**Toy quadcopter with propeller guards**

**Who and why**
- For a toy brand whose customers are children from about eight and first-time pilots. They fly indoors and in calm gardens, and they hit walls.
- Parents complain about short flights and about toys binned after one crash.

**Targets**
- Volume: 100,000 a year.
- Size: at most 400 x 400 mm over the guards, 60 mm high.
- Flying mass: at most 150 g.
- Flight: 0.11 h (6.6 minutes) of mixed flying at 15 W and 3.7 V.
- Full-throttle lift: at least 1.5 times the flying weight.
- Flown against a flat wall, the guards touch before the blades do.
- Survives a 1 m fall onto a hard floor and a wall at walking pace.
- A parent can change a propeller or a guard with one small screwdriver.
- The power switch must stop the rotors even if a motor's driver has failed.

**Must work with**
- The brand's lithium-polymer cell: 3.7 V, 500 mAh, 25 x 38 x 7.5 mm, 13 g, 12.5 A at most, on a keyed two-pin plug. Allow for 0.7 mm of swelling.
- The brand's USB charger, which takes the cell outside the aircraft.
- The brand's four-channel 2.4 GHz transmitter.

**Safety**
- EN 71-1 and EN 62115. The cell is reached only with a tool, and the fastener stays with its cover.

**Cost**
- Factory cost of the aircraft, without transmitter and charger: at most US$9.

**Design reasoning**

**What the flight and the crashes ask**

1. **Loads.** The pieces weigh 134 g by their volumes and the bought parts' weights, and leads and the board's components add about 3 g. I plan for these 137 g, or 1.34 N, so each rotor carries 0.34 N in hover. I set full throttle at 0.5 N and 10 mN·m per rotor: 4 x 0.5 / 1.34 = 1.49 times the weight, just short of the 1.5 asked. For knocks I size the arm's hold for 3 N sideways at the outermost point of a guard. Real impacts exceed that, as the fall check below shows, so the root must become stronger and then pass drop tests.

**Long flights from a small cell**

2. **Large, slow propellers.** Ideal hover power is inversely proportional to diameter. A 65 mm propeller would need 169/65 = 2.6 times the power of a 169 mm one, and the cell has none to spare. With shafts 250 mm apart on the diagonals, neighbours stand 177 mm apart and the 169 mm discs clear each other by 7.8 mm.

3. **Brushed coreless motors with one gear stage.** Brushless motors would last longer, but they need four speed controllers, which the US$9 aim doesn't allow. An 8 x 16.5 mm coreless motor gives about 0.7 mN·m per ampere. Driving the propeller directly would take 10/0.7 = 14 A, while its 0.7 ohm winding passes only 6 A when blocked at 4.2 V. So 9 teeth drive 84, a ratio of 9.33.
   - At 90% efficiency, 10 mN·m needs 10/(9.33 x 0.9 x 0.7) + 0.15 = 1.85 A.
   - The tooth force is 10 mN·m / 12.6 mm = 0.8 N, or about 4 MPa in a tooth of module 0.3 and 2 mm face.

4. **A tall bearing for the rotor.** The 2 mm shaft runs in two oiled bronze bushes at the ends of a 22 mm tower. The shaft's head carries the gear's hub up against a steel washer under the lower bush, so lift never pulls on the gear's press fit. End float is 0.4 mm. The gear slips over the 1.97 mm journal and grips only a knurled 2.1 mm seat.

**Guards where there is no room for rings**

5. **Open loops.** Full rings don't fit: two bars 4.6 mm wide need 9.2 mm, and the gap between discs is 7.8 mm. Each guard is therefore a loop on the outer side only. Against a flat wall it stands 179.5 mm from the craft's centre and the blade tip 172.9 mm, so the guard leads by 6.6 mm. The price is that fingers can still reach the blades from above and from the sides. For children that won't do: before release each guard must become a cage round, over and under its disc, with gaps too small for a child's finger. It needs longer arms, for which the size limit leaves 41 mm, and a stronger drive: 0.5 N a rotor is enough for 2 N / 1.5, or 136 g, and the craft weighs 137 g without cages. The mass limit leaves 13 g for all changes together. At 150 g each rotor must give 1.5 x 1.47 / 4 = 0.55 N, or 0.61 N if the cages cost a tenth of the lift. The model has none of these changes yet: it still has the open loops, the shorter arms and the weaker drive, and also the post and peg of point 8, which the fall check below finds too weak.

6. **Polypropylene for guards and propellers.** It bends where ABS would crack. Both come off by screws: one for a propeller, two (with the pod cover) for a guard.

**Arms that can be replaced**

7. **Separate arms.** A one-piece frame would save screws, but one broken arm would scrap it, and its mould would span more than 200 mm each way. Each arm is a hollow ABS bar, 14.4 mm wide, with a slot that leaves two rails for the motor's leads. The slanted end of the slot and the locating eye make the arms left- and right-handed, which costs a second mould for the arm and another for its cover. Pod cover, cap and guard are the same on all four.

8. **Holding the root.** A post and a peg, 13.9 mm apart, key each arm.
   - 3 N at the guard, 193 mm from the post, puts 3 x 193/13.9 = 42 N on the peg and 40 N on the post.
   - With a lever of 7.75 mm, a bare 4.2 mm post would see 43 MPa at the floor, beyond ABS's yield of about 40. A gusset 7.2 x 1.3 mm along the force brings that to 23 MPa.
   - Play of 0.1 mm at each lets neighbouring propellers close by about 1 mm of their 7.8.

**A cell that is changed for every charge**

9. **Bay and door.** The cell lies under the board in a bay 9.5 mm deep, on a foam pad squeezed from 3 to 2 mm. Centred in the bay, it can swell by 0.9 mm before it meets anything hard; against the bay's side, by only about 0.6 mm. The door hooks in at the front and closes with one captive M2 screw in a brass insert, since a thread formed in plastic would wear with every charge. The battery socket hangs on leads with slack in the tail, so it is unplugged in the hands. A cleat takes the pull.

**Stopping the rotors**

10. **Switch and board.** The slide switch holds on a main transistor ahead of all four drivers, so off also cuts a failed driver. A shunt shows a blocked motor, and the firmware is to stop all four within 20 ms. The board carries the inertial sensor, the receiver and a 31 mm quarter-wave aerial.

11. **Leads.** Motors have two-pin plugs, the switch three and the lamps four, so no lead fits a socket of another kind. Direction comes from two hands of motor on identical sockets. A motor plug in the wrong corner is therefore possible and must be caught by a test before closing. No lead crosses a moving joint.

**Making it at 100,000 a year**

- Shells, nose, door, arms, covers and caps: injection moulded ABS, mostly 1.0 mm walls. The body and arms part at one seam height, 15 mm above the floor. Where mould halves shut on each other in the shells' openings, edges lean 3 degrees.
- Guards and propellers: injection moulded polypropylene. The guard's parting follows its rising bar.
- Gear: moulded acetal. Pinion: moulded PA6, gripping the motor shaft with three crush ribs.
- Rotor shaft: cold headed stainless wire, knurled at the seat, then ground.
- Board: two-layer FR4, all parts on top. Pad: die-cut foam.
- Bought: motors, bushes, washers, cell, plugs and sockets, aerial, switch, lamps, insert and screws. Two thread-forming sizes (20 of 1.4 x 5 and 8 of 1.7 x 6) cover all but the door.

**Assembly and service**

1. Press the bushes into the arm, and pinion and gear onto their shafts.
2. Push the motor in from above and fit its cap. Insert washer and shaft from below.
3. Slide the guard's tongue in, lay the leads along the rails, and screw on both covers.
4. Fit insert, switch and nose, with its lamps, to the lower shell. Set the arms on their posts and screw them down.
5. Screw in the board, plug in the leads and check each motor's direction.
6. Close the top shell with four screws from below.
7. Fit the propellers by their dots: one for clockwise, two for anticlockwise.
8. Plug in the cell, lay it in and close the door.

A new motor means opening the top shell, because its leads end on the board.

**Check against the brief**

- Volume: moulding suits 100,000 a year; cavities and cycle times are to be worked out.
- Size: met without cages, 359 x 359 x 50.8 mm of the 400 x 400 x 60 allowed. That leaves the cages 9 mm above the hubs.
- Mass: met without cages on the estimate of 137 g; to be weighed. Cages, longer arms and stronger drive must share the 13 g that are left.
- Flight time: to be tested. 15 W at 3.7 V is 4.05 A; 90% of 500 mAh lasts 0.11 h, which leaves no reserve. The test must be flown with the cages on: hover takes an estimated 3.8 A, or 14 W, at 137 g, but scaled from full throttle it takes 7.4 x (1.34/2)^1.5 = 4.1 A, the whole 15 W. At 150 g it takes (150/137)^1.5 = 1.15 times that, 16 to 17 W, and more if the cages cost lift. So at best the changes can add 6 g before hover alone takes the 15 W and leaves nothing for manoeuvres, and at worst nothing. The rotors must come to need less power; that is to be worked out with the cages.
- Lift: missed by the sum, at 1.49 times the weight without cages and less with them. The motor and gearing that give the 0.55 to 0.61 N a rotor of point 5 are to be worked out, then tested with the cages on.
- Guards first at a flat wall: met in level flight, by 6.6 mm. The blade tips stand about 9 mm higher than the guard's corners, so a tilt of about 35 degrees toward the wall uses that up. Corners and thin objects can still reach the blades.
- Fall: missed by the sum. The arm's root is the weak spot, because the guard has a lever of 14 to 1 on it. It yields at 3 x 40/23 = 5.2 N on the guard, so even a fifth of a 1 m fall's 1.34 J needs 0.268 J / 5.2 N = 52 mm of give, far more than the guard's lead of 6.6 mm. With only those 6.6 mm the force would be 0.268 J / 6.6 mm = 41 N, eight times what the root bears. So before release post and peg must be thicker and further apart, and the cages must yield further; how much of each is to be worked out from drop tests, which must also show that the arm's rails hold.
- Wall impact: in doubt. At a walking pace of about 1.4 m/s the craft carries 0.5 x 0.137 x 1.4^2 = 0.134 J. If a guard struck sideways takes a fifth of it, as in the fall check, that needs at least 0.027 J / 5.2 N = 5 mm of give, little less than the guard's lead of 6.6 mm; if it takes all, 26 mm. The stronger root and softer cages must be sized for this too, then tested against a wall.
- Propeller and guard change: met without cages, one and two screws. The cages must open with the same screwdriver and let it reach the propeller's screw from the side. Both hands of propeller fit every shaft, so only the dots prevent a swap.
- Switch stops the rotors: met in the circuit; to be tested with a shorted driver.
- Cell: size and current met, swelling missed. Centred, it has 0.9 mm, but against the bay's side its edge lies over one of the door's 1.5 mm ribs, with about 0.6 of the 0.7 mm asked. These two ribs must become at least 0.2 mm lower. Whether the brand's plug fits the drawn socket of 2 mm pitch is to be asked. Four motors at 1.85 A take 7.4 A of its 12.5 A.
- Charger: met, but every charge needs a screwdriver.
- Transmitter link: to be tested.
- EN 71-1 and EN 62115: missed as long as a child's fingers can reach the blades; to be tested once the propellers are caged. The door needs a tool and keeps its screw.
- Cost: not costed. Brushed motors, shared mouldings and two common screw sizes serve it; the cages and the stronger drive will add to it and must be in the costing.

design.py (build123d, millimetres) builds the pieces and their assembly, and ends with product, the parts list, where each made piece names the folder of its shop programs. Its other words: bodies: what moves as one, the first standing still; joins: how the copies of a body hold; joints: a tree, each at 0 in the pose drawn; stops: copies that meet at the end of a range; couples: gears, screws, belts and cables; cables: drawn only; order: each copy with the way it comes from, and how far; show: about six seconds of the product at work; yearly: how many are made in a year; spec: the ratings, loads, sizes and flows of such a product; turn: leaves its place by turning; drives: what moves each axis; balances: it walks, flies, swims or balances. Part 1 of 2:

FILE: design.py
"""Toy quadcopter with propeller guards: four geared coreless drives on slotted arms. The nose points to -y."""

import math
from functools import cache

from build123d import *


# Layout
ROTOR_R = 125  # from the centre to each rotor shaft
ARMS = {"front left": -45, "front right": -135, "rear right": 135, "rear left": 45}  # left and right as it flies
CLOCKWISE = ["front left", "rear right"]  # seen from above; these have the A arms
ANTICLOCKWISE = ["front right", "rear left"]
DRIVES = CLOCKWISE + ANTICLOCKWISE
HANDS = {name: 1 if name in CLOCKWISE else -1 for name in DRIVES}
BLADE_ANGLES = {"front left": 232, "front right": 119.5, "rear right": 232, "rear left": 116}
SEAM = 15  # height of the seam of body and arms
DRAFT, RIB_DRAFT = 2, 0.7
SHUT_DRAFT = 3  # of the edges of notches and windows, where the mould's halves shut on each other
INSIDE_R, ROOT_R, LENS_ROOT_R = 0.5, 0.4, 0.3  # in the shells' corners, at the roots of their ribs and bosses, and round the lens
GAP = 0.1  # between mouldings that nest

# Thread-forming screws: diameter, length, head, head height, pilot, clearance hole, well for the head, boss
SMALL = dict(d=1.4, length=5, head=2.7, high=1.16, pilot=1.1, clear=1.6, well=3.1, boss=3.2)
LARGE = dict(d=1.7, length=6, head=3.2, high=1.41, pilot=1.35, clear=1.9, well=3.7, boss=3.8)

# Body: half outlines from nose to tail
WALL = 1.0
NOSE_Y, TAIL_Y = -63.8, 56.3
BROW = (19.7, -62.2)
CHEEK = (27.5, -54.5)
FRONT_SHOULDER, WAIST, HIP = (30.3, -19.5), (24.2, -14), (23.1, 11.2)
REAR_SHOULDER = [(29.6, 16.3), (29.6, 40), (21.2, 42.7)]
TAIL = (21.2, 54.7)
SPINE, SPINE_TAIL = [(22.2, 31), (16.3, 37)], 15.3
LAMP_FACE_Y, CHIN_Y, JAW = -58.3, -59.6, (23.5, -57.6)
ROOF_Z, ROOF_PEAK_Y, ROOF_R, CROWN = 35.3, 20, 385, 0.7
PANEL_NOSE, PANEL_TAIL, FLANK_SLOPE = 19.7, 14.6, 0.46
DECK_Z, DECK_SLOPE = 23.6, 0.26  # beside the spine, at the tail's corner
TAIL_BEVEL_Z, CORNER_R, EAVE_R, CREASE_R = 31.7, 1.8, 0.7, 1.2
BELLY_Z, CHIN_ANGLE, CHIN_R = 9, 33, 4.5
LENS_Y, LENS_R = -48.9, 10.5
FOOT_D, FOOT_DRAFT, FOOT_EDGE = 4.4, 3, 1.1
FEET = [(17.5, -47), (16.5, 45)]
SHELL_SCREWS = [(14, -35), (10, 49.5)]
SHELL_SEAT_DEPTH, SHELL_PILOT = 8.8, 6.9  # below the roof
TAB_YS = (-8, 6)  # locating tabs at the waist
ROOT_RIB_XS, ROOT_RIB_Y = (19, 27), 20.5  # ribs of both shells that take each arm's root between them
LIP_W, LIP_H, LIP_YS = 1.3, 1.2, (21.5, 37.5)  # the top shell blends into each arm

# Nose
GRILLE_W, GRILLE_TOP, GRILLE_LOW = 37.4, 25.2, 17.2
GROOVES, GROOVE_PITCH, GROOVE_W, GROOVE_DEPTH = 4, 1.9, 0.85, 0.45
LAMP_X, LAMP_Z, LAMP_TOP = 23.7, 18.8, 22.8
FLANGE_W, FLANGE_T, FLANGE_LAP = 33, 1.3, 1.4
LAMP_D, LAMP_L, LAMP_FLANGE = 3, 4.16, 3.8  # 3 mm LED

# Battery and bay
CELL_W, CELL_L, CELL_T, CELL_Y = 25, 38, 7.5, -1  # 752535 pouch
BAY_W, BAY_FRONT, BAY_REAR, BAY_TOP = 26.2, -21, 35, 19.5  # the cell can swell by 0.9 before it meets anything hard
BAY_WINDOWS, BAY_WINDOW_YS = (19, 11), (-8.5, 7.5)
REBATE, DOOR_TAB_W, DOOR_TAB_L, DOOR_CORNER_R = 1, 8, 6, 0.8
NAIL_GAP = 0.8  # behind the door's tab, for a fingernail and the vestige of the door's gate
DOOR_SCREW_Y, TONGUE_X, TONGUE_W = 38.6, 7, 5
DOOR_RIBS, DOOR_RIB_W = [(9, -1.1), (12.4, 1.5)], 1.1  # place and height; the pair under the cell stands outside
M2 = dict(d=2, head=4, high=1.6, clear=2.4, neck=1.5, lip=1.7)  # the door's captive screw
DOOR_SCREW_L, DOOR_NECK_L, DOOR_BOSS_D = 6, 3.5, 4.4
INSERT_D, INSERT_L, INSERT_Z = 3, 3, 12.6
PAD_W, PAD_L, PAD_T, PAD_R = 16, 20, 3, 2  # squeezed by a third
POWER_W, POWER_H, POWER_L, POWER_GRIP, POWER_PITCH = 6.4, 4.4, 8, 5, 2  # battery socket and the grip of its plug
POWER_Y, POWER_Z, POWER_LEAD_D, POWER_LOOP_Y = 31.4, BELLY_Z + WALL + POWER_H / 2, 1.3, 42  # the pair lies across the bay, its slack in the tail
POWER_WINDOW, CLEAT_Y = (-12.1, -2.1, 27, 34), 31.5  # the socket passes the bay's ceiling here; a cleat grips its leads

# Board and switch
BOARD_W, BOARD_L, BOARD_T, BOARD_Z = 30, 40, 1.0, 22.5
BOARD_EAR_W, BOARD_EAR_L, BOARD_SCREW = 40, 17, (17.4, 5.5)
BOARD_TAB_W, BOARD_TAB_L = 18, 8
BOARD_RESTS = [(9, -17), (9, 17)]
MOTOR_SOCKET = (11.6, 11.2)
LAMP_SOCKET, SWITCH_SOCKET = (0, -17), (-4.4, 17)
MOTOR_PINS, SWITCH_PINS, LAMP_PINS = 2, 3, 4  # each kind of lead has its own pin count, so that none fits another's socket
POWER_HOLES, POWER_HOLE_D = [(1.6, 25.5), (5.4, 25.5)], 1.2
AERIAL_AT, AERIAL_HOLE_D, AERIAL_TURN = (1.2, -3.8), 0.8, 15  # it leans past the lamps' plug
PIN_PITCH, SOCKET_END, SOCKET_W, SOCKET_H, PLUG_OUT = 1.25, 1.5, 3.2, 4.2, 1.2  # 1.25 mm wire-to-board plug
PLUG_GRIP = 0.04
SWITCH_L, SWITCH_W, SWITCH_H, SWITCH_TRAVEL = 8.6, 4.4, 4.5, 2
LEVER_L, LEVER_W, LEVER_T = 4, 2, 1.5
SWITCH_FACE_Y, SWITCH_Z, TAIL_PLATE_W = 54.8, 24, 8.6

# Arm: x runs outward from the rotor shaft
ARM_WALL = 1.0
ARM_W, ARM_TOP, ARM_BOTTOM, ARM_EDGE = 14.4, 19.5, 11, 1.2
ROOT_X, ROOT_POST_D, ROOT_SOCKET_H = -92, 4.2, 1.5  # the root's screw, its post
PEG_X, PEG_Y, PEG_D = -83, 10.6, 4.8  # a peg of the lower shell, 14 from that post, keys the arm by an eye on its flank
EYE_D, EYE_H, ROOT_PLAY = 7.2, 3, 0.1
GUSSET_L, GUSSET_T = 7.2, 1.3  # they brace post and peg against a knock on the arm
SLOT_IN, SLOT_OUT, SLOT_W_IN, SLOT_W_OUT = -73.2, -31.8, 5.8, 4.6
POD_R, POD_SHOULDER_Z, DOME_MID, DOME_Z = 17, 18, (13.4, 24.4), 28
COLLAR_R, COLLAR_Z, COLLAR_EDGE = 6.4, 29.2, 0.6
BOWL_R, BOWL_Z = 15.9, 3.4
VENTS, VENT_PITCH, VENT_R, VENT_L, VENT_W = 8, 36, 12.6, 5, 2.6
TOWER_D, TOWER_LOW, TOWER_TOP = 6.5, 10.5, 32.5
COVER_SCREWS_X, COVER_SEAT_Z = (-25.4, -78.5), 12.3  # of the pod cover and the arm cover
COVER_JOINT_X, LUG_Y, LUG_W, LUG_L = -29, 4.7, 2.2, 2.5  # where the two covers meet
GUARD_SCREW_X, GUARD_SEAT_Z = 15.6, 13
LEAD_D, LEAD_NOTCH_Y, LEAD_SLIT_W = 0.8, 1.7, 3.5
CAP_X, CAP_D, CAP_TOP, CAP_SPIGOT_H = -15.0, 13.8, 31, 3
CAP_BEAD_D, CAP_BEAD_H = 14.4, 0.9
CAP_VENTS, CAP_VENT_W, CAP_VENT_R, CAP_VENT_Z = 6, 1.4, 4.3, 24  # slits from the crown's edge down the side
PIP_R, PIP_H, PIP_Z = 1.5, 0.2, 20.9  # the cap's two pips click into windows of its spigot
CATCH_W, CATCH_YS, CATCH_Z = 2.6, (5.05, 6.3), 21.6  # those windows, cored from below
POD_FOOT_R, POD_FOOT_ANGLE, POD_FOOT_H = 12.6, -80, 2
MARK_R, MARK_H, MARK_PITCH = 1.2, 0.3, 3.5  # one dot under each A arm and its blades, two under each B
MARK_ARM, MARK_BLADE_ROW = (-40, 4.2), 4

# Drive
MOTOR_D, MOTOR_L, MOTOR_SHAFT_D, MOTOR_SHAFT_L, MOTOR_Z = 8, 16.5, 1, 5, 10.5
MODULE, PINION_TEETH, GEAR_TEETH, SHIFT, DEDENDUM, BACKLASH = 0.3, 9, 84, 0.4, 1.4, 0.13
MOTOR_X = -MODULE * (PINION_TEETH + GEAR_TEETH) / 2
RATIO = GEAR_TEETH / PINION_TEETH
PINION_L, PINION_Z = 3.5, MOTOR_Z - MOTOR_SHAFT_L
GEAR_Z, GEAR_FACE, GEAR_HUB_D, GEAR_HUB_L, GEAR_WEB = 6.4, 2, 5, 3.1, 0.9
GEAR_ROOM_R = MODULE * (GEAR_TEETH / 2 + 1 - SHIFT) + 0.3
SHAFT_D, SHAFT_TOP, SHAFT_HEAD_D, SHAFT_HEAD_H = 2, 43.4, 3.2, 0.8
SHAFT_PLAY, SHAFT_FLATS, FLAT_Z = 0.03, 1.5, 36.5
SEAT_D, SEAT_L, GEAR_PRESS = 2.1, 3, 0.04  # the gear slips over the journal and is pressed on this knurled seat only
SHAFT_DROP = 0.3  # onto a pip of the pod cover, which holds the shaft up while its propeller is fitted
BUSH_D, BUSH_L, BUSH_FLANGE_D, BUSH_FLANGE_T = 4, 3, 5, 0.5
WASHER_D, WASHER_T = 4.5, 0.3
PRESS = 0.05  # interference of the cap on its spigot, and of the bushes in their tower
PINION_PRESS = 0.03  # interference of the pinion's bore between its ribs
CRUSH, CRUSH_ANGLE = 0.2, 70  # interference and tip angle of the ribs that grip motor and motor shaft

# Propeller: radius, leading edge y and z, trailing edge y and z, greatest thickness
BLADE = [
    (3, -4.2, 46.0, 2.4, 45.4, 1.9),
    (9, -6.0, 46.0, 6.8, 41.9, 1.65),
    (15, -7.7, 46.0, 11.0, 38.8, 1.4),
    (21, -9.0, 46.0, 14.4, 37.0, 1.25),
    (27, -9.5, 46.0, 15.0, 36.9, 1.15),
    (35, -9.5, 45.9, 13.7, 37.9, 1.1),
    (47, -9.1, 45.7, 11.4, 39.6, 1.05),
    (60, -8.5, 45.5, 9.0, 41.2, 1.0),
    (73, -7.8, 45.3, 6.6, 42.6, 0.95),
    (86, -7.0, 45.1, 4.2, 43.5, 0.95),
]
AEROFOIL = [(0.01, 0.42), (0.04, 0.7), (0.12, 0.92), (0.3, 1), (0.55, 0.95), (0.8, 0.8), (0.93, 0.66)]  # share of the chord and of the thickness
PROP_R, TIP_CORNER, TRAILING_EDGE, CAMBER = 84.5, 4.2, 0.4, 0.055
HUB_D, HUB_LOW, HUB_WAIST, HUB_TOP, HUB_WALL = 11.6, 43.2, 46.4, 50.8, 1.3
STEM_D, STEM_Z = 6.4, TOWER_TOP + BUSH_FLANGE_T + 0.2  # the rotor has 0.4 of end float
PROP_SCREW_X, PROP_SCREW_Z, PROP_SEAT_Y = 1.35, 40.8, -2.1
PROP_BOSS_D, PROP_BOSS_Y = 3.4, 1.5  # a boss on the stem round the screw's far end
NOTCH_W, NOTCH_NECK, FLAT_PLAY = 1.8, 1.2, 0.08  # the screw's shank lies across one of two notches near the shaft's tip

# Guard: the middle of its bar
GUARD_REACH, BOW_R, GUARD_CORNER_R = 98.5, 100, 15.5
STRUT_ANGLE, STRUT_OFFSET = 25, 4.1  # the struts' lines cross x = 0 at this y
GUARD_Z, RISE_X, RISE_R = 17.2, 27, 118
BAR_ROOT, BAR_BOW = (5.2, 1.8, 3.9), (4.6, 1.5, 1.7)  # width, and height above and below its widest line
BAND_R, BAND_ANGLE, BAND_H = 19.6, 42, 2.8
TONGUE_X0, TONGUE_T, TONGUE_ANGLE = 11, 2.2, 40

UP = (Align.CENTER, Align.CENTER, Align.MIN)
DOWN = (Align.CENTER, Align.CENTER, Align.MAX)


def tan(degrees):
    return math.tan(math.radians(degrees))


def polar(r, degrees):
    return r * math.cos(math.radians(degrees)), r * math.sin(math.radians(degrees))


def both_sides(points):
    return [(side * x, y) for x, y in points for side in (1, -1)]


def drafted(sketch, z0, z1, draft=DRAFT):
    """A prism from the sketch at z0 that narrows toward z1."""
    with BuildPart() as prism:
        extrude(sketch.moved(Pos(0, 0, z0)), abs(z1 - z0), dir=(0, 0, 1 if z1 > z0 else -1), taper=draft)
    return prism.part


def pin(d, z0, z1, at=(0, 0), draft=RIB_DRAFT):
    """A round post or core of diameter d at z0 that narrows toward z1."""
    way = (0, 0, 1 if z1 > z0 else -1)
    base = Plane((*at, z0), x_dir=(1, 0, 0), z_dir=way)
    if not draft:
        return Solid.make_cylinder(d / 2, abs(z1 - z0), base)
    return Solid.make_cone(d / 2, d / 2 - abs(z1 - z0) * tan(draft), abs(z1 - z0), base)


def rib(x0, x1, y0, y1, z0, z1, draft=RIB_DRAFT, corner=0):
    """A block over this rectangle at z0 that narrows toward z1."""
    with BuildSketch() as foot:
        with Locations(((x0 + x1) / 2, (y0 + y1) / 2)):
            Rectangle(abs(x1 - x0), abs(y1 - y0))
        if corner:
            fillet(foot.vertices(), corner)
    return drafted(foot.sketch, z0, z1, draft)


def wedge(x0, x1, y0, y1, z0, z1, x_draft, y_draft):
    """A block over this rectangle at z0 that narrows toward z1, by one angle in x and another in y."""
    with BuildPart() as block:
        for z in (z0, z1):
            with BuildSketch(Plane.XY.offset(z)):
                with Locations(((x0 + x1) / 2, (y0 + y1) / 2)):
                    Rectangle(abs(x1 - x0) - 2 * abs(z - z0) * tan(x_draft), abs(y1 - y0) - 2 * abs(z - z0) * tan(y_draft))
        loft(ruled=True)
    return block.part


def pilot(screw, z0, z1, at):
    """The cored hole of a thread-forming screw, with its lead-in at z0."""
    lead = 0.3 if z1 > z0 else -0.3
    return pin(screw["pilot"] + 0.05, z0, z1, at) + pin(screw["d"] + 0.1, z0, z0 + lead, at, 40)


def ribbed_bore(d, play, ribs, z0, z1, at=(0, 0), draft=RIB_DRAFT):
    """A bore with this play on diameter d that widens toward z1, less the straight, pointed crush ribs that grip it."""
    with BuildPart() as bore:
        add(pin(d + play, z0, z1, at, -draft))
        with BuildSketch(Plane.XY.offset(min(z0, z1))):
            with Locations(at), PolarLocations((d - CRUSH) / 2, ribs, 180 / ribs):
                Polygon((0, 0), polar(0.6, -CRUSH_ANGLE / 2), polar(0.6, CRUSH_ANGLE / 2), align=None)
        extrude(amount=abs(z1 - z0), mode=Mode.SUBTRACT)
    return bore.part


def inside_corners(part, where=lambda middle: True):
    """The edges at which two faces of the part meet in a sharp inside corner, chosen by where their middles lie."""
    normals = {}
    for face in part.faces():
        for edge in face.edges().filter_by(lambda edge: where(edge.position_at(0.5))):
            normals.setdefault(edge, []).append(face.normal_at(edge.position_at(0.5)))
    sharp = {edge: pair[0] - pair[1] for edge, pair in normals.items() if len(pair) == 2 and pair[0].get_angle(pair[1]) > 30}
    return ShapeList(edge for edge, across in sharp.items() if part.is_inside(edge.position_at(0.5) + across * 0.02))


# ---------------------------------------------------------------- body


def plan(points, nose_y, tail_y, inset, corner=CORNER_R):
    """A symmetric outline through the half's corners, bowed at nose and tail."""
    with BuildSketch() as outline:
        with BuildLine():
            Polyline(*points)
            Polyline(*[(-x, y) for x, y in points])
            for (x, y), middle in ((points[0], nose_y), (points[-1], tail_y)):
                ThreePointArc((x, y), (0, middle), (-x, y))
        make_face()
        if inset:
            offset(amount=-inset, kind=Kind.INTERSECTION)
        if corner:
            fillet(outline.vertices(), corner - inset / 2)
    face = outline.sketch.face()
    return face if face.normal_at().Z > 0 else -face


def roof_z(y):
    return ROOF_Z - ROOF_R + math.sqrt(ROOF_R**2 - (y - ROOF_PEAK_Y) ** 2)


@cache
def roof(inset):
    """All that lies under the crowned top panel and its two bevelled flanks."""
    with BuildPart() as hull:
        for y in (-70, -35, 0, 35, 70):
            half = PANEL_NOSE + (PANEL_TAIL - PANEL_NOSE) * (y - BROW[1]) / (TAIL[1] - BROW[1]) - 0.2 * inset
            z, wide = roof_z(y) - inset, 36
            eave = z - (wide - half) * FLANK_SLOPE
            with BuildSketch(Plane.XZ.offset(-y)) as section:
                with BuildLine():
                    ThreePointArc((-half, z), (0, z + CROWN), (half, z))
                    Polyline((half, z), (wide, eave), (wide, 0), (-wide, 0), (-wide, eave), (-half, z))
                make_face()
                fillet(section.vertices().group_by(Axis.Y)[-1], CREASE_R)
        loft()
    return hull.part


def eaves(body):
    """The edges where the side walls meet the top."""
    walls = body.faces().filter_by(lambda face: abs(face.normal_at().Z) < 0.1).edges()
    tops = body.faces().filter_by(lambda face: face.normal_at().Z > 0.1).edges()
    return [edge for edge in tops if edge in walls]


@cache
def top_skin(inset=0.0):
    """The top shell's outer body, or with an inset the room inside it."""
    low, beyond = SEAM - bool(inset), TAIL_Y + 5
    with BuildPart() as deck:  # the low shoulders beside the spine
        add(drafted(plan([(18, 7.3), *REAR_SHOULDER, (TAIL[0], beyond)], 6, beyond + 1, inset), low, DECK_Z + 4))
        with BuildSketch(Plane.XZ):
            eave = lambda x: DECK_Z - inset - (x - TAIL[0]) * DECK_SLOPE
            Polygon((-40, 0), (40, 0), (40, eave(40)), (14, eave(14)), (-14, eave(14)), (-40, eave(40)), align=None)
        extrude(amount=80, both=True, mode=Mode.INTERSECT)
        fillet(eaves(deck.part), INSIDE_R if inset else EAVE_R)
    with BuildPart() as skin:
        add(drafted(plan([BROW, CHEEK, FRONT_SHOULDER, WAIST, *SPINE, (SPINE_TAIL, beyond)], NOSE_Y, beyond + 1, inset), low, ROOF_Z + 3))
        add(roof(inset), mode=Mode.INTERSECT)
        fillet(eaves(skin.part), INSIDE_R if inset else EAVE_R)
        add(deck.part)
        sag = TAIL_Y - TAIL[1]
        bow = (TAIL[0] ** 2 + sag**2) / (2 * sag)
        add(pin(2 * (bow - inset + tan(DRAFT) * SEAM), 0, ROOF_Z + 5, (0, TAIL_Y - bow), DRAFT), mode=Mode.INTERSECT)
        add(pin(2 * (bow - inset * 1.4 + TAIL_BEVEL_Z), 0, ROOF_Z + 5, (0, TAIL_Y - bow), 45), mode=Mode.INTERSECT)
    return skin.part


def arm_place(name):
    return Rot(0, 0, ARMS[name]) * Pos(ROTOR_R, 0, 0)


def root_points():
    return [polar(ROTOR_R + ROOT_X, angle) for angle in ARMS.values()]


def peg_points():
    return [tuple((arm_place(name) * Pos(PEG_X, -HANDS[name] * PEG_Y)).position)[:2] for name in ARMS]


def post_d(d, z):
    """The diameter at height z of a post that is d across at the lower shell's floor."""
    return d - 2 * (z - BELLY_Z) * tan(RIB_DRAFT)


@cache
def beam(inset, side, width=ARM_W, draft=DRAFT):
    """The arm's plain bar above (side 1) or below (side -1) the seam."""
    face_z = (ARM_TOP if side > 0 else ARM_BOTTOM) - side * inset
    with BuildSketch() as outline:
        with Locations((ROOT_X / 2, 0)):
            SlotCenterToCenter(-ROOT_X, width - 2 * inset)
    with BuildPart() as bar:
        add(drafted(outline.sketch, SEAM - side * bool(inset), face_z, draft))
        fillet(bar.edges().group_by(Axis.Z)[-1 if side > 0 else 0], ARM_EDGE - inset)
    return bar.part


def arm_openings(side):
    """The front arms lie flush with the shoulders, whose walls stop short of them."""
    face_z = (ARM_TOP if side > 0 else ARM_BOTTOM) + side * GAP
    flush = {"front left": 1, "front right": -1}
    relief = lambda way: rib(ROOT_X - 4, ROOT_X + 6, way * 4, way * (ARM_W / 2 + 2.1), SEAM - side, face_z, SHUT_DRAFT)
    opening = beam(-GAP, side, ARM_W + 2 * GAP, SHUT_DRAFT)
    return [(opening + relief(flush[name]) if name in flush else opening).moved(arm_place(name)) for name in ARMS]


def tail_notch():
    """The top shell's notch for the plate that carries the switch's lever."""
    half = TAIL_PLATE_W / 2 + 2 * GAP
    return rib(-half, half, TAIL_Y - 3, TAIL_Y + 2, SWITCH_Z + (LEVER_T + 1) / 2, SEAM - 1, -SHUT_DRAFT)


def nose_opening():
    with BuildPart() as opening:
        add(rib(-35, 35, NOSE_Y - 5, CHEEK[1], LAMP_TOP + GAP, SEAM - 1, -SHUT_DRAFT))
        add(rib(-GRILLE_W / 2 - GAP, GRILLE_W / 2 + GAP, NOSE_Y - 4, CHEEK[1] - 1, GRILLE_TOP + GAP, SEAM, -SHUT_DRAFT))
    return opening.part


def root_ribs(x0, x1, thick, z0, z1, corner=0):
    """The ribs across the four arms' roots, from x0 out to x1."""
    return [rib(side * x0, side * x1, y - thick / 2, y + thick / 2, z0, z1, corner=corner) for y in (-ROOT_RIB_Y, ROOT_RIB_Y) for side in (1, -1)]


def arm_lips():
    """The blends from the shoulders' walls onto the arms."""
    lips = []
    for (x0, y0), (x1, y1) in ((FRONT_SHOULDER, CHEEK), REAR_SHOULDER[:2]):
        ends = [Vector(x0 + (x1 - x0) * (y - y0) / (y1 - y0), y) for y in (math.copysign(y, y0) for y in LIP_YS)]
        with BuildPart() as lip:
            for z, out, back in ((GAP, LIP_W, 0), (GAP + 0.4, LIP_W - 0.1, 0.02), (GAP + LIP_H, -0.3, 0.08)):
                with BuildSketch(Plane.XY.offset(ARM_TOP + z)):
                    a, b = ends[0] + (ends[1] - ends[0]) * back, ends[1] + (ends[0] - ends[1]) * back
                    corners = [(a.X - 0.7, a.Y), (a.X + out, a.Y), (b.X + out, b.Y), (b.X - 0.7, b.Y)]
                    Polygon(*corners[:: 1 if y0 > 0 else -1], align=None)
            loft(ruled=True)
        lips += [lip.part, mirror(lip.part, Plane.YZ, mode=Mode.PRIVATE)]
    return lips


def shell_seats():
    """Where each shell screw stands, and the height at which its head bears."""
    return [(at, round(roof_z(at[1]) - SHELL_SEAT_DEPTH, 1)) for at in both_sides(SHELL_SCREWS)]


def make_top_shell():
    lips = arm_lips()
    with BuildPart() as inside:
        add([pin(LARGE["boss"] + 0.15, ROOF_Z, z + WALL, at) for at, z in shell_seats()])
        # ribs that hold the nose's flange and keep the switch in its pocket
        add(rib(-FLANGE_W / 2, FLANGE_W / 2, CHEEK[1] - GAP - WALL, CHEEK[1] - GAP, ROOF_Z - 5, GRILLE_TOP + GAP, corner=ROOT_R))
        add(rib(-0.65, 0.65, SWITCH_FACE_Y - SWITCH_H, TAIL_Y, ROOF_Z, SWITCH_Z + SWITCH_W / 2 + GAP, corner=ROOT_R))
        add(root_ribs(*ROOT_RIB_XS, 1.4, ROOF_Z, ARM_TOP + GAP, ROOT_R))
        add(top_skin(WALL / 2), mode=Mode.INTERSECT)
    with BuildPart() as shell:
        add(top_skin())
        add(top_skin(WALL), mode=Mode.SUBTRACT)
        fillet(inside_corners(shell.part), INSIDE_R)
        add(inside.part)
        fillet(inside_corners(shell.part, lambda at: at.Z > ARM_TOP + 2 * GAP), ROOT_R)
        add([*arm_openings(1), tail_notch(), nose_opening()], mode=Mode.SUBTRACT)
        add(lips)
        add([pilot(LARGE, z + WALL, z + WALL + SHELL_PILOT, at) for at, z in shell_seats()], mode=Mode.SUBTRACT)
    return shell.part


@cache
def bay(grow=0.0):
    """The battery bay with the door's rebate, or grown by a wall the box round it."""
    half, low = BAY_W / 2 + grow, BELLY_Z - 1
    sill = BELLY_Z + WALL + grow
    with BuildPart() as room:
        add(rib(-half - 0.2, half + 0.2, BAY_FRONT - grow, BAY_REAR + grow, low, BAY_TOP + grow, 1))
        fillet(room.edges().filter_by(lambda edge: edge.center().Z > sill), INSIDE_R + grow)
        if not grow:  # stops for the cell
            y = CELL_Y + CELL_L / 2 + 0.4
            add([rib(side * (half - 2), side * (half + 1), y, y + 1.2, BAY_TOP + 0.5, sill + 2) for side in (1, -1)], mode=Mode.SUBTRACT)
        with BuildSketch(Plane.XY.offset(low)) as rebate:
            front = BAY_FRONT - 1.5 * grow
            with Locations((0, front)):
                Rectangle(2 * (half + REBATE), BAY_REAR + REBATE + grow - front, align=(Align.CENTER, Align.MIN))
            with Locations((0, BAY_REAR)):
                Rectangle(DOOR_TAB_W + 2 * grow, REBATE + DOOR_TAB_L + NAIL_GAP + grow, align=(Align.CENTER, Align.MIN))
            fillet(rebate.vertices().group_by(Axis.Y)[1].sort_by(Axis.X)[1:3], DOOR_CORNER_R)
        extrude(amount=sill - low)
        if grow:
            fillet(inside_corners(room.part, lambda at: abs(at.Z - sill) < 0.01), ROOT_R)
    return room.part


@cache
def lower_skin(inset=0.0):
    """The lower shell's outer body, or with an inset the room inside it."""
    outline = plan([JAW, CHEEK, FRONT_SHOULDER, WAIST, HIP, *REAR_SHOULDER, TAIL], CHIN_Y, TAIL_Y, inset)
    with BuildPart() as skin:
        add(drafted(outline, SEAM + bool(inset), BELLY_Z + inset))
        fillet(skin.edges().group_by(Axis.Z)[0], 1.5 - inset)
        with BuildSketch(Plane((0, CHIN_Y, SEAM - 0.9), x_dir=(1, 0, 0), z_dir=(0, *polar(1, 180 - CHIN_ANGLE)))) as chin:
            half, high = CHEEK[0] - 0.5 - 0.8 * inset, 90
            Polygon((-half, inset), (half, inset), (half + high * tan(15), high), (-half - high * tan(15), high), align=None)
            fillet(chin.vertices().group_by(Axis.Y)[0], CHIN_R - inset)
        extrude(amount=TAIL_Y - NOSE_Y, both=True, mode=Mode.INTERSECT)
        with Locations((0, LENS_Y, SEAM - 1)):
            Sphere(LENS_R - inset, arc_size3=360, arc_size2=0, align=DOWN, rotation=(0, 0, 90))
            Cylinder(LENS_R - inset, 1 + bool(inset), align=UP, rotation=(0, 0, 90))
    return skin.part


def tongue_slits():
    half = TONGUE_W / 2 + 2 * GAP
    return [rib(x - half, x + half, BAY_FRONT - 2 * WALL, BAY_FRONT + 0.4, BELLY_Z + WALL, BAY_TOP + 2, -SHUT_DRAFT) for x in (TONGUE_X, -TONGUE_X)]


def bay_openings():
    """The windows in the bay's ceiling: two for cooling, one for the battery socket and its leads."""
    w, l = BAY_WINDOWS
    windows = [(-w / 2, w / 2, y - l / 2, y + l / 2) for y in BAY_WINDOW_YS] + [POWER_WINDOW]
    return [rib(*window, BAY_TOP + 2, BAY_TOP - 0.5, DRAFT) for window in windows]


def power_loop_z():
    return BOARD_Z + BOARD_T + 3.3 * POWER_LEAD_D


def lead_cleat():
    """Its two slits pinch the battery socket's leads, so that no pull reaches their solder."""
    (x0, _), (x1, _), foot, z = *POWER_HOLES, BAY_TOP + WALL / 2, power_loop_z()
    with BuildPart() as cleat:
        add(rib(x0 - 1.9, x1 + 1.9, CLEAT_Y - 0.7, CLEAT_Y + 0.7, foot, z + 1.5))
        add(rib((x0 + x1) / 2 - 0.6, (x0 + x1) / 2 + 0.6, CLEAT_Y - 2.5, CLEAT_Y + 2.5, foot, z - 2))
        add([rib(x - POWER_LEAD_D / 2, x + POWER_LEAD_D / 2, CLEAT_Y - 1, CLEAT_Y + 1, z + 2, z - POWER_LEAD_D / 2, 1) for x in (x0, x1)], mode=Mode.SUBTRACT)
    return cleat.part


def insert_seat():
    """The room for the door's boss, and above it the insert's hole."""
    at = (0, DOOR_SCREW_Y)
    return [pin(DOOR_BOSS_D + 0.5, BELLY_Z + WALL, INSERT_Z, at, 3), pin(INSERT_D - PRESS, INSERT_Z, INSERT_Z + INSERT_L + 1, at)]


def post(d, top, at):
    """A post that keys an arm's root, with its lead-in."""
    return pin(post_d(d, BELLY_Z + 0.3), BELLY_Z + 0.3, top - 0.3, at) + pin(post_d(d, top - 0.3), top - 0.3, top, at, 35)


def board_screws():
    return both_sides([BOARD_SCREW, (BOARD_SCREW[0], -BOARD_SCREW[1])])


def shell_wells():
    return [pin(LARGE["well"] + 0.3, BELLY_Z - 1, z, at) for at, z in shell_seats()]


def make_lower_shell():
    floor, root_z, feet = BELLY_Z + 0.3, ARM_TOP - ARM_WALL, both_sides(FEET)
    peg_z = SEAM + EYE_H + 0.3

    bosses = [post(ROOT_POST_D, root_z, at) for at in root_points()] + [post(PEG_D, peg_z, at) for at in peg_points()]
    bosses += [pin(SMALL["boss"] + 0.25, floor, BOARD_Z, at) for at in board_screws()]
    bosses += [pin(LARGE["well"] + 2.5, floor, z + WALL + 1, at) for at, z in shell_seats()]
    bosses += [pin(DOOR_BOSS_D + 2.6, floor, INSERT_Z + WALL, (0, DOOR_SCREW_Y)), pin(2 * INSERT_D, floor, INSERT_Z + INSERT_L + 2, (0, DOOR_SCREW_Y))]
    ribs = [rib(x, math.copysign(BAY_W / 2 + 0.5, x), y - 0.6, y + 0.6, floor, BAY_TOP) for x, y in board_screws()]
    ribs += [rib(x - 0.55, x + 0.55, y - 2, y + 2, BAY_TOP + WALL / 2, BOARD_Z) for x, y in both_sides(BOARD_RESTS)]
    ribs += root_ribs(BAY_W / 2 + 0.5, FRONT_SHOULDER[0], 2.6, floor, ARM_BOTTOM - GAP)
    ribs += [rib(x - GUSSET_L / 2, x + GUSSET_L / 2, y - GUSSET_T / 2, y + GUSSET_T / 2, floor, SEAM - GAP) for x, y in root_points() + peg_points()]
    ribs += [lead_cleat()]
    back, flank, sill = SWITCH_FACE_Y - SWITCH_H, SWITCH_L / 2, SWITCH_Z - SWITCH_W / 2
    plate_top = SWITCH_Z + (LEVER_T + 1) / 2 - GAP
    plate = TAIL_PLATE_W / 2 + (plate_top - floor) * tan(SHUT_DRAFT)
    ribs += [wedge(-plate, plate, SWITCH_FACE_Y - 0.1, TAIL_Y - 0.25, floor, plate_top, SHUT_DRAFT, RIB_DRAFT)]
    ribs += [rib(-0.65, 0.65, back + 0.5, SWITCH_FACE_Y + 0.3, floor, sill)]
    for side in (1, -1):
        for y in TAB_YS:  # tabs that locate the top shell
            x = WAIST[0] + (HIP[0] - WAIST[0]) * (y - WAIST[1]) / (HIP[1] - WAIST[1]) - WALL
            ribs += [rib(side * (x - 1.8), side * (x - GAP), y - 0.6, y + 0.6, floor, SEAM + 1.6), rib(side * (x - 1), side * (x + 0.3), y - 0.55, y + 0.55, floor, SEAM - 0.2)]
        ribs += [
            rib(side * flank, side * (flank + 1.35), back - 1.3, SWITCH_FACE_Y + 0.1, floor, SWITCH_Z + 1.5),  # the switch's pocket
            rib(side * 2.8, side * (flank + 0.5), back - 1.25, back + 0.05, floor, SWITCH_Z + 1.4),
            rib(side * (flank + 0.6), side * SHELL_SCREWS[1][0], back - 1.2, back + 0.6, floor, SWITCH_Z),  # ties it to the screw's well
            rib(side * (LENS_R + 0.5), side * FLANGE_W / 2, CHEEK[1] - GAP - FLANGE_T, CHEEK[1] - GAP, floor, SEAM - GAP),  # in front of the nose's flange
        ]
    half = (LEVER_W + SWITCH_TRAVEL + 1) / 2
    lever_slot = rib(-half, half, SWITCH_FACE_Y - 0.5, TAIL_Y + 1, SWITCH_Z + 2, SWITCH_Z - (LEVER_T + 1) / 2, DRAFT)

    holes = [pilot(LARGE, root_z, root_z - 6, at) for at in root_points()]
    holes += [pilot(SMALL, BOARD_Z, BOARD_Z - 5, at) for at in board_screws()]
    holes += [pin(PEG_D - 2.1, peg_z, SEAM - 3, at) for at in peg_points()] + insert_seat()
    holes += [pin(LARGE["clear"], z, z + WALL, at, 0) + pin(LARGE["boss"] + 0.2, z + WALL + 1, z + WALL, at, 6) for at, z in shell_seats()]
    holes += [pin(FOOT_D - 2.4, SEAM - 2, 1.2, at, 1.5) for at in feet]

    with BuildPart() as inside:
        add(rib(-40, 40, NOSE_Y, TAIL_Y + 1, BELLY_Z - 1, BELLY_Z + WALL, 0))
        add([bay(WALL), *bosses, *ribs])
        fillet(inside_corners(inside.part, lambda at: abs(at.Z - BELLY_Z - WALL) < 0.01), ROOT_R)
        add(pin(2 * LENS_R - WALL, 0, SEAM, (0, LENS_Y), 0), mode=Mode.SUBTRACT)
        add(lower_skin(WALL / 2) + rib(-40, 40, NOSE_Y, TAIL_Y, SEAM - 1, ROOF_Z, 0), mode=Mode.INTERSECT)
    with BuildPart() as legs:
        add([pin(FOOT_D, floor + 1, 0, at, FOOT_DRAFT) for at in feet])
        fillet(legs.edges().group_by(Axis.Z)[0], FOOT_EDGE)
    with BuildPart() as shell:
        add(lower_skin())
        fillet(inside_corners(shell.part), LENS_ROOT_R)
        add(legs.part)
        fillet(inside_corners(shell.part), INSIDE_R)
        add([lower_skin(WALL), *arm_openings(-1)], mode=Mode.SUBTRACT)
        add(inside.part)
        add([bay(), *shell_wells(), *tongue_slits(), *bay_openings(), lever_slot, *holes], mode=Mode.SUBTRACT)
    return shell.part


@cache
def nose_skin(inset=0.0):
    """The nose's outer body, or with an inset the room behind its face."""
    back = Plane.XZ.offset(-CHEEK[1] - 2 * bool(inset))
    with BuildSketch(back) as grille:
        with Locations((0, (SEAM + GRILLE_TOP) / 2)):
            Rectangle(GRILLE_W - 2 * inset, GRILLE_TOP - SEAM - 2 * inset)
    with BuildPart() as skin:
        extrude(grille.sketch, 14, taper=RIB_DRAFT)
        add(drafted(plan([BROW, (BROW[0], -40)], NOSE_Y, -39, inset + 0.4, 0), SEAM - 1, GRILLE_TOP + 1, 0), mode=Mode.INTERSECT)
        with BuildSketch(Plane.YZ):
            rise = inset * 1.15
            Polygon((CHIN_Y, SEAM + rise), (NOSE_Y, GRILLE_LOW + rise), (NOSE_Y - 3, GRILLE_LOW + rise), (NOSE_Y - 3, 0), (CHIN_Y + 4, 0), (CHIN_Y + 4, SEAM - 2), align=None)
        extrude(amount=30, both=True, mode=Mode.SUBTRACT)
    return skin.part


def lamp_place(side):
    return Plane.XZ.offset(-CHEEK[1]).location * Pos(side * LAMP_X, LAMP_Z, 0)


def make_nose():
    back, opening = Plane.XZ.offset(-CHEEK[1]), nose_opening()
    with BuildPart() as nose:
        add(nose_skin())
        with BuildSketch(back) as housings:
            with Locations((0, (SEAM + LAMP_TOP) / 2)):
                Rectangle(2 * CHEEK[0], LAMP_TOP - SEAM)
            fillet(housings.vertices().group_by(Axis.Y)[0], 2.2)
            fillet(housings.vertices().group_by(Axis.Y)[-1], 0.6)
        extrude(amount=CHEEK[1] - LAMP_FACE_Y, taper=DRAFT)
        with BuildPart():  # its ends bear on the leaning edges of the top shell's walls
            extrude(housings.sketch, -WALL)
            add(opening, mode=Mode.INTERSECT)
            add(rib(-CHEEK[0] + 1.5 * WALL, CHEEK[0] - 1.5 * WALL, NOSE_Y, 0, 0, ROOF_Z, 0), mode=Mode.SUBTRACT)
        with BuildSketch(back):  # the flange that both shells trap
            with Locations((0, (SEAM + GRILLE_TOP) / 2)):
                RectangleRounded(FLANGE_W, GRILLE_TOP - SEAM + 2 * FLANGE_LAP, 0.5)
        extrude(amount=-FLANGE_T)
        add(nose_skin(WALL + GROOVE_DEPTH), mode=Mode.SUBTRACT)
        with BuildPart(mode=Mode.PRIVATE) as grooves:
            with BuildSketch(Plane.XZ.offset(-CHIN_Y + 1)):
                with Locations((0, (GRILLE_LOW + GRILLE_TOP) / 2 + 0.1)), GridLocations(0, GROOVE_PITCH, 1, GROOVES):
                    SlotOverall(GRILLE_W - 2, GROOVE_W)
            extrude(amount=5)
            add(drafted(plan([BROW, (BROW[0], -40)], NOSE_Y, -39, 0.4 + GROOVE_DEPTH, 0), SEAM, GRILLE_TOP, 0), mode=Mode.SUBTRACT)
        add(grooves.part, mode=Mode.SUBTRACT)
        with Locations(lamp_place(1), lamp_place(-1)):
            Cylinder((LAMP_D + GAP) / 2, LAMP_L + 1, align=UP, mode=Mode.SUBTRACT)
            with Locations((0, 0, CHEEK[1] - LAMP_FACE_Y)):
                Cone((LAMP_D + GAP) / 2, 2.5, 1.6, align=DOWN, mode=Mode.SUBTRACT)  # reflector
    return nose.part


def make_battery_door():
    half = BAY_W / 2 + REBATE - 1.5 * GAP
    front, rear = BAY_FRONT + 2 * GAP, BAY_REAR + REBATE - 1.5 * GAP
    with BuildPart() as door:
        with BuildSketch(Plane.XY.offset(BELLY_Z)) as outline:
            with Locations((0, (front + rear) / 2)):
                Rectangle(2 * half, rear - front)
            with Locations((0, rear + DOOR_TAB_L / 2)):
                Rectangle(DOOR_TAB_W - 3 * GAP, DOOR_TAB_L)
            fillet(outline.vertices(), DOOR_CORNER_R)
        extrude(amount=WALL)
        with BuildSketch(Plane.YZ.offset(TONGUE_X), Plane.YZ.offset(-TONGUE_X)):  # tongues that hook over the floor
            with Locations((front, BELLY_Z + WALL)):
                Polygon((2.2, -0.2), (0.6, 1.1), (-2.4, 1.1), (-2.4, 0.4), (-1.6, 0.05), (0, 0.05), (0, -0.2), align=None)
        extrude(amount=TONGUE_W / 2, both=True)
        with BuildSketch(Plane.XY.offset(BELLY_Z)):  # cooling slots under the plug's end of the bay
            with Locations((0, BAY_REAR - 10)), GridLocations(0, 3.5, 1, 4):
                SlotOverall(16, 1.5)
        extrude(amount=WALL, mode=Mode.SUBTRACT)
        for x, high in both_sides(DOOR_RIBS):  # they keep the door flat against the pad
            add(rib(x - DOOR_RIB_W / 2, x + DOOR_RIB_W / 2, front + 1.5, BAY_REAR - 1, BELLY_Z + WALL / 2, BELLY_Z + high + WALL * (high > 0)))
        # the screw forms its way through the lip once; undone, its thread lies in the boss and the lip keeps it
        at = (0, DOOR_SCREW_Y)
        add(pin(DOOR_BOSS_D, BELLY_Z + WALL, INSERT_Z, at, 3))
        add([pin(M2["clear"], INSERT_Z, BELLY_Z + WALL, at), pin(M2["lip"], BELLY_Z, BELLY_Z + WALL, at, 0)], mode=Mode.SUBTRACT)
    return door.part


def make_battery_pad():
    with BuildPart() as pad:
        with BuildSketch():
            RectangleRounded(PAD_W, PAD_L, PAD_R)
        extrude(amount=PAD_T)
    return pad.part


def board_outline():
    with BuildSketch() as outline:
        Rectangle(BOARD_W, BOARD_L)
        Rectangle(BOARD_EAR_W, BOARD_EAR_L)
        with Locations((0, BOARD_L / 2)):
            Rectangle(BOARD_TAB_W, 2 * BOARD_TAB_L)
        fillet(outline.vertices(), 1.5)
    return outline.sketch


def socket_points():
    x, y = MOTOR_SOCKET
    return [(math.copysign(x, a), math.copysign(y, b)) for a, b in root_points()]


def pin_xs(at, pins):
    """Where the pins of the socket at this place stand, from -x on."""
    return [at[0] + (k - (pins - 1) / 2) * PIN_PITCH for k in range(pins)]


def make_control_board():
    with BuildPart() as board:
        extrude(board_outline(), BOARD_T)
        with Locations(*board_screws()):
            Hole(SMALL["clear"] / 2)
        for points, pins in ((socket_points(), MOTOR_PINS), ([SWITCH_SOCKET], SWITCH_PINS), ([LAMP_SOCKET], LAMP_PINS)):
            with Locations(*points), GridLocations(PIN_PITCH, 0, pins, 1):
                Hole(0.25)
        with Locations(*POWER_HOLES):
            Hole(POWER_HOLE_D / 2)
        with Locations(AERIAL_AT):
            Hole(AERIAL_HOLE_D / 2)
    return board.part


# ---------------------------------------------------------------- arm


def slot_outline(hand, grow):
    """The arm's slot; its inner end lies parallel to the body's side."""
    a, b = SLOT_W_IN / 2, SLOT_W_OUT / 2
    with BuildSketch() as slot:
        with BuildLine():
            FilletPolyline((SLOT_IN - hand * a, a), (SLOT_IN + hand * a, -a), (SLOT_OUT, -b), (SLOT_OUT, b), radius=1.9, close=True)
        make_face()
        if grow:
            offset(amount=grow)
    return slot.sketch


def slot_core(hand, inset, side):
    reach = 6  # flares from the seam to both faces
    return drafted(slot_outline(hand, 1.15 * inset + reach * tan(DRAFT)), SEAM + side * reach, SEAM - side * 2)


@cache
def arm_skin(hand, inset=0.0):
    """The arm's outer body above the seam, or with an inset the room inside it."""
    low, r = SEAM - bool(inset), POD_R - inset
    with BuildPart() as skin:
        with BuildSketch(Plane.XZ) as dome:
            with BuildLine():
                shoulder, neck = (r - 0.1, POD_SHOULDER_Z), (COLLAR_R - inset, DOME_Z - 0.85 * inset)
                Polyline(neck, (neck[0] - 0.1, COLLAR_Z - inset), (0, COLLAR_Z - inset), (0, low), (r, low), shoulder)
                ThreePointArc(shoulder, (DOME_MID[0] - 0.74 * inset, DOME_MID[1] - 0.7 * inset), neck)
            make_face()
            if not inset:
                fillet(dome.vertices().group_by(Axis.Y)[-1].sort_by(Axis.X)[-1], COLLAR_EDGE)
        revolve(axis=Axis.Z)
        add(beam(inset, 1))
        add(pin(CAP_BEAD_D + 0.6 + 2 * inset, COLLAR_Z, ARM_TOP - inset, (CAP_X, 0), 1), mode=Mode.SUBTRACT)
        add(slot_core(hand, inset, 1), mode=Mode.SUBTRACT)
    return skin.part


def sector(r0, r1, half_angle):
    with BuildSketch() as ring:
        Circle(r1)
        Circle(r0, mode=Mode.SUBTRACT)
        Polygon((0, 0), polar(3 * r1, -half_angle), polar(3 * r1, half_angle), align=None, mode=Mode.INTERSECT)
    return ring.sketch


def arm_notches():
    """The openings in the arm's rim: for the guard's tongue, and for the motor leads at the root."""
    x = ROOT_X - ARM_W / 2
    leads = [rib(x - 1, x + 2.5, y - 0.85, y + 0.85, SEAM - 1, ARM_TOP - 1.5, SHUT_DRAFT) for y in (LEAD_NOTCH_Y, -LEAD_NOTCH_Y)]
    return [drafted(sector(POD_R - 3, POD_R + 1, TONGUE_ANGLE + 0.4), SEAM - 1, SEAM + TONGUE_T, 0), *leads]


def motor_bore():
    """The motor's seat, slit on the inboard side for the leads and their plug."""
    top = ARM_TOP + CAP_SPIGOT_H
    with BuildPart() as bore:
        add(ribbed_bore(MOTOR_D, 0.1, 4, MOTOR_Z, top + 1, (MOTOR_X, 0)))
        add(pin(MOTOR_D + 0.5, top, top - 0.7, (MOTOR_X, 0), 30))
        back, half, deck = CAP_X - CAP_D / 2 + ARM_WALL + 0.95, LEAD_SLIT_W / 2, ARM_TOP - ARM_WALL
        add([rib(back, MOTOR_X, -half, half, deck, top + 1, -RIB_DRAFT), rib(back, MOTOR_X, -half, half, deck, SEAM - 2, SHUT_DRAFT)])
    return bore.part


def catch_windows():
    """The windows into which the cap's pips click; they are open downward, through the deck."""
    y0, y1 = CATCH_YS
    return [rib(CAP_X - CATCH_W / 2, CAP_X + CATCH_W / 2, side * y0, side * y1, MOTOR_Z - 1.5, CATCH_Z) for side in (1, -1)]


def eye(hand):
    """The lug on the arm's long flank."""
    with BuildSketch() as lug:
        with Locations((PEG_X, -hand * PEG_Y)):
            Circle(EYE_D / 2)
        with Locations((PEG_X, -hand * (PEG_Y + (ARM_W - ARM_WALL) / 2) / 2)):
            Rectangle(EYE_D, PEG_Y - (ARM_W - ARM_WALL) / 2)
    return drafted(lug.sketch, SEAM, SEAM + EYE_H, 1)


def eye_hole(hand):
    d, at = post_d(PEG_D, SEAM) + ROOT_PLAY, (PEG_X, -hand * PEG_Y)
    return pin(d, SEAM, SEAM + EYE_H, at) + pin(d + 0.4, SEAM, SEAM + 0.4, at, 35)


def guard_boss():
    """It passes through the guard's tongue, and stops short so that its screw clamps the tongue."""
    return pin(SMALL["boss"] + 0.2, DOME_Z, SEAM + GAP, (GUARD_SCREW_X, 0))

def make_arm(hand):
    spigot_top, boss_low = ARM_TOP + CAP_SPIGOT_H, COVER_SEAT_Z + 1
    root, root_z = (ROOT_X, 0), ARM_TOP - ARM_WALL
    mouth = root_z - ROOT_SOCKET_H
    bore = post_d(ROOT_POST_D, mouth) + ROOT_PLAY
    with BuildPart() as inside:
        add([pin(SMALL["boss"] + 0.1, ARM_TOP, boss_low, (x, 0)) for x in COVER_SCREWS_X])
        add([guard_boss(), pin(bore + 2.1, ARM_TOP, mouth, root)])
        add(rib(MOTOR_X, 0, -0.65, 0.65, COLLAR_Z, TOWER_LOW + 0.5))  # keeps the gears' centres
        add([arm_skin(hand, ARM_WALL / 2) + rib(ROOT_X, POD_R, -3, 3, SEAM, 0, 0) + pin(4, SEAM - 1, SEAM + TONGUE_T, (GUARD_SCREW_X, 0), 0)], mode=Mode.INTERSECT)
    with BuildPart() as arm:
        add([arm_skin(hand), eye(hand)])
        add([arm_skin(hand, ARM_WALL), *arm_notches(), eye_hole(hand)], mode=Mode.SUBTRACT)
        add(inside.part)
        add([pin(TOWER_D, COLLAR_Z - 0.4, TOWER_LOW), pin(TOWER_D, COLLAR_Z - 0.4, TOWER_TOP, draft=1.5)])
        add(pin(MOTOR_D + 2.2, ARM_TOP - 0.4, MOTOR_Z - ARM_WALL, (MOTOR_X, 0)))
        add(pin(CAP_D - 2 * ARM_WALL + PRESS, ARM_TOP, spigot_top, (CAP_X, 0)))
        chamfer(arm.edges().filter_by(GeomType.CIRCLE).filter_by_position(Axis.Z, spigot_top - 0.01, spigot_top + 0.01), 0.25)
        add(catch_windows(), mode=Mode.SUBTRACT)
        add([motor_bore(), pin(4.4, MOTOR_Z, MOTOR_Z - ARM_WALL, (MOTOR_X, 0), 0)], mode=Mode.SUBTRACT)
        for end, way in ((TOWER_LOW, 1), (TOWER_TOP, -1)):  # seats of the 2 x 4 bushes
            add(pin(BUSH_D - PRESS, end, end + way * (BUSH_L - BUSH_FLANGE_T + 0.2), draft=0), mode=Mode.SUBTRACT)
            add(pin(BUSH_D + 0.35, end, end + way * 0.5, draft=30), mode=Mode.SUBTRACT)
            add(pin(BUSH_D - 0.3, end, (TOWER_LOW + TOWER_TOP) / 2), mode=Mode.SUBTRACT)
        with BuildSketch(Plane.XY.offset(POD_SHOULDER_Z + 0.5)):
            with PolarLocations(VENT_R, VENTS, -VENT_PITCH * (VENTS - 1) / 2, VENT_PITCH * VENTS):
                Ellipse(VENT_L / 2, VENT_W / 2)
        extrude(amount=DOME_Z, mode=Mode.SUBTRACT)
        add([pilot(SMALL, boss_low, ARM_TOP - 0.7, (x, 0)) for x in COVER_SCREWS_X], mode=Mode.SUBTRACT)
        add(pilot(SMALL, SEAM + GAP, GUARD_SEAT_Z + SMALL["length"] + 0.55, (GUARD_SCREW_X, 0)), mode=Mode.SUBTRACT)
        add([pin(bore, mouth, root_z, root), pin(LARGE["clear"], ARM_TOP, SEAM, root, 0)], mode=Mode.SUBTRACT)
    return arm.part


def make_arm_a():
    return make_arm(1)


def make_arm_b():
    return make_arm(-1)


@cache
def bowl_skin(inset=0.0):
    """The pod cover's outer body below the seam, or with an inset the room inside it."""
    top, low = SEAM + bool(inset), BOWL_Z + inset
    lean = math.degrees(math.atan((POD_R - BOWL_R) / (SEAM - BOWL_Z)))
    with BuildPart() as bowl:
        add(pin(2 * (POD_R - inset + (top - SEAM) * tan(lean)), top, low, draft=lean))
        fillet(bowl.edges().group_by(Axis.Z)[0], 2 - inset)
    with BuildPart() as trough:  # round the motor's sleeve
        add(pin(ARM_W - 0.5 - 2 * inset, top, low + 0.2, (CAP_X, 0), 3))
        fillet(trough.edges().group_by(Axis.Z)[0], 3.2 - inset)
    with BuildPart() as skin:
        add([bowl.part, trough.part, beam(inset, -1)])
    return skin.part


def cover_skin(hand, inset=0.0):
    """The arm cover's outer body below the seam, or with an inset the room inside it."""
    return beam(inset, -1) - slot_core(hand, inset, -1)


def guard_well():
    """The recess in the bowl through which the guard's screw is reached; a wall shuts it off from the gear."""
    half = SMALL["well"] / 2 + 0.1
    return rib(GUARD_SCREW_X - half + 0.05, POD_R + 2, -half, half, BOWL_Z - 1, GUARD_SEAT_Z)


def cover_boss(x):
    return pin(SMALL["well"] + 2.4, ARM_BOTTOM + ARM_WALL / 2, COVER_SEAT_Z + 1.8, (x, 0), 1)


def cover_boss_holes(x):
    """The well for the screw's head, its hole, and the recess that centres the arm's boss."""
    top = COVER_SEAT_Z + 1
    return [pin(SMALL["well"], ARM_BOTTOM, COVER_SEAT_Z, (x, 0), 0), pin(SMALL["clear"], COVER_SEAT_Z, top, (x, 0), 0), pin(SMALL["boss"] + 0.35, top + 0.8, top, (x, 0), 8)]


def make_pod_cover():
    x, half = COVER_SCREWS_X[0], SMALL["well"] / 2 + ARM_WALL + 0.2
    with BuildPart() as cover:
        add(bowl_skin())
        add(pin(3.8, BOWL_Z + 1.5, BOWL_Z - POD_FOOT_H, polar(POD_FOOT_R, POD_FOOT_ANGLE), 12))
        fillet(cover.edges().group_by(Axis.Z)[0], 0.7)
        add(bowl_skin(ARM_WALL) - rib(GEAR_ROOM_R, POD_R + 2, -half, half, BOWL_Z, SEAM + 2), mode=Mode.SUBTRACT)
        split(bisect_by=Plane.YZ.offset(COVER_JOINT_X), keep=Keep.TOP)
        add([cover_boss(x), pin(SMALL["well"] + 0.8, SEAM, GUARD_SEAT_Z, (GUARD_SCREW_X, 0), DRAFT)])
        add(pin(2.2, BOWL_Z + ARM_WALL, GEAR_Z - SHAFT_HEAD_H - SHAFT_DROP, draft=15))
        add([*cover_boss_holes(x), guard_well(), pin(SMALL["clear"], SEAM, GUARD_SEAT_Z, (GUARD_SCREW_X, 0), 0)], mode=Mode.SUBTRACT)
        with BuildSketch(Plane.XY.offset(BOWL_Z)):  # cooling air leaves here
            with PolarLocations(7, 5, 27):
                Circle(3.3)
        extrude(amount=ARM_WALL, mode=Mode.SUBTRACT)
    return cover.part


def cover_lugs(z0, z1):
    """The arm cover's two lugs, which lie on the pod cover's floor."""
    return [rib(COVER_JOINT_X - 1, COVER_JOINT_X + LUG_L, y - LUG_W / 2, y + LUG_W / 2, z0, z1, 0) for y in (LUG_Y, -LUG_Y)]


def mark(x, y, z):
    """A dot that stands out of an underside at this place."""
    return Pos(x, y, z + MARK_R - MARK_H) * Solid.make_sphere(MARK_R, angle2=-25)


def mark_steps(hand):
    return [0] if hand > 0 else [-MARK_PITCH / 2, MARK_PITCH / 2]


def make_arm_cover(hand):
    x, end, floor = COVER_SCREWS_X[1], COVER_JOINT_X - GAP, ARM_BOTTOM + ARM_WALL
    with BuildPart() as cover:
        add(cover_skin(hand))
        add(cover_skin(hand, ARM_WALL), mode=Mode.SUBTRACT)
        add([rib(end - 2.2, end + 1, side * (LUG_Y - LUG_W / 2), side * (ARM_W - ARM_WALL) / 2, floor - 0.3, floor + 1.2, 0) for side in (1, -1)])
        split(bisect_by=Plane.YZ.offset(end), keep=Keep.BOTTOM)
        add([cover_boss(x), *cover_lugs(floor + GAP / 2, floor + 1.2)])
        add([mark(MARK_ARM[0] + step, MARK_ARM[1], ARM_BOTTOM) for step in mark_steps(hand)])
        add(cover_boss_holes(x), mode=Mode.SUBTRACT)
        with BuildSketch(Plane.XY.offset(ARM_BOTTOM)):  # the root's post and its gussets pass through here
            with Locations((ROOT_X, 0)):
                Circle(ROOT_POST_D / 2 + GAP)
                RectangleRounded(GUSSET_L + 4 * GAP, GUSSET_T + 3 * GAP, 0.3, rotation=45 * hand)
        extrude(amount=ARM_WALL, mode=Mode.SUBTRACT)
    return cover.part


def make_arm_cover_a():
    return make_arm_cover(1)


def make_arm_cover_b():
    return make_arm_cover(-1)


def cap_skin(inset=0.0):
    r, low, waist = CAP_D / 2 - inset, ARM_TOP - bool(inset), ARM_TOP + CAP_SPIGOT_H
    with BuildPart() as skin:
        with BuildSketch(Plane.XZ) as half:
            at = lambda z: (r - (z - ARM_TOP) * tan(RIB_DRAFT), z)
            Polygon((0, low), at(low), at(waist), (r - 0.45, CAP_TOP - inset), (0, CAP_TOP - inset), align=None)
            fillet(half.vertices().group_by(Axis.Y)[-1].sort_by(Axis.X)[-1], 2.2 - inset)
        revolve(axis=Axis.Z)
    return skin.part


def cap_vents():
    slit = rib(CAP_VENT_R - 0.15, CAP_D, -CAP_VENT_W / 2 - 0.1, CAP_VENT_W / 2 + 0.1, CAP_TOP + 0.5, CAP_VENT_Z, 1)
    return [slit.rotate(Axis.Z, (k + 0.5) * 360 / CAP_VENTS) for k in range(CAP_VENTS)]


def make_motor_cap():
    vents = cap_vents()
    with BuildPart() as inside:
        for angle in (60, 120, 240, 300):  # these keep the motor from creeping out of mesh
            add(rib(2.9, 6, -0.55, 0.55, CAP_TOP - 0.5, MOTOR_Z + MOTOR_L + 0.3).rotate(Axis.Z, angle))
        with Locations((0, 0, PIP_Z)), PolarLocations(CAP_D / 2 - ARM_WALL - PIP_H + PIP_R, 2, 90):
            Sphere(PIP_R)
        add(cap_skin(ARM_WALL / 2), mode=Mode.INTERSECT)
    with BuildPart() as cap:
        add(pin(CAP_BEAD_D, ARM_TOP, ARM_TOP + CAP_BEAD_H, draft=DRAFT))
        fillet(cap.edges().group_by(Axis.Z)[-1], CAP_BEAD_H / 2)
        add(cap_skin())
        add([cap_skin(ARM_WALL), *vents], mode=Mode.SUBTRACT)
        add(inside.part)
        add(pin(CAP_D - 2 * ARM_WALL + 0.4, ARM_TOP, ARM_TOP + 0.4, draft=30), mode=Mode.SUBTRACT)
        with Locations((0, 0, CAP_TOP + 1.3)):
            Sphere(1.5, mode=Mode.SUBTRACT)  # dimple, in which the gate lies
    return cap.part


# ---------------------------------------------------------------- guard


def guard_z(x):
    return GUARD_Z + RISE_R - math.sqrt(RISE_R**2 - max(x - RISE_X, 0) ** 2)


def guard_path():
    """The middle of the bar in plan, from one root to the other."""
    start = POD_R - 4
    with BuildSketch() as loop:
        corners = [(x, STRUT_OFFSET + x * tan(STRUT_ANGLE)) for x in (start, 2 * GUARD_REACH)]
        Polygon(*[(x, -y) for x, y in corners], *corners[::-1], align=None)
        with Locations((GUARD_REACH - BOW_R, 0)):
            Circle(BOW_R, mode=Mode.INTERSECT)
        fillet(loop.vertices().filter_by(lambda v: v.X > RISE_X and abs(v.Y) > 1), GUARD_CORNER_R)
    return Wire(loop.edges().sort_by(Axis.X)[1:])
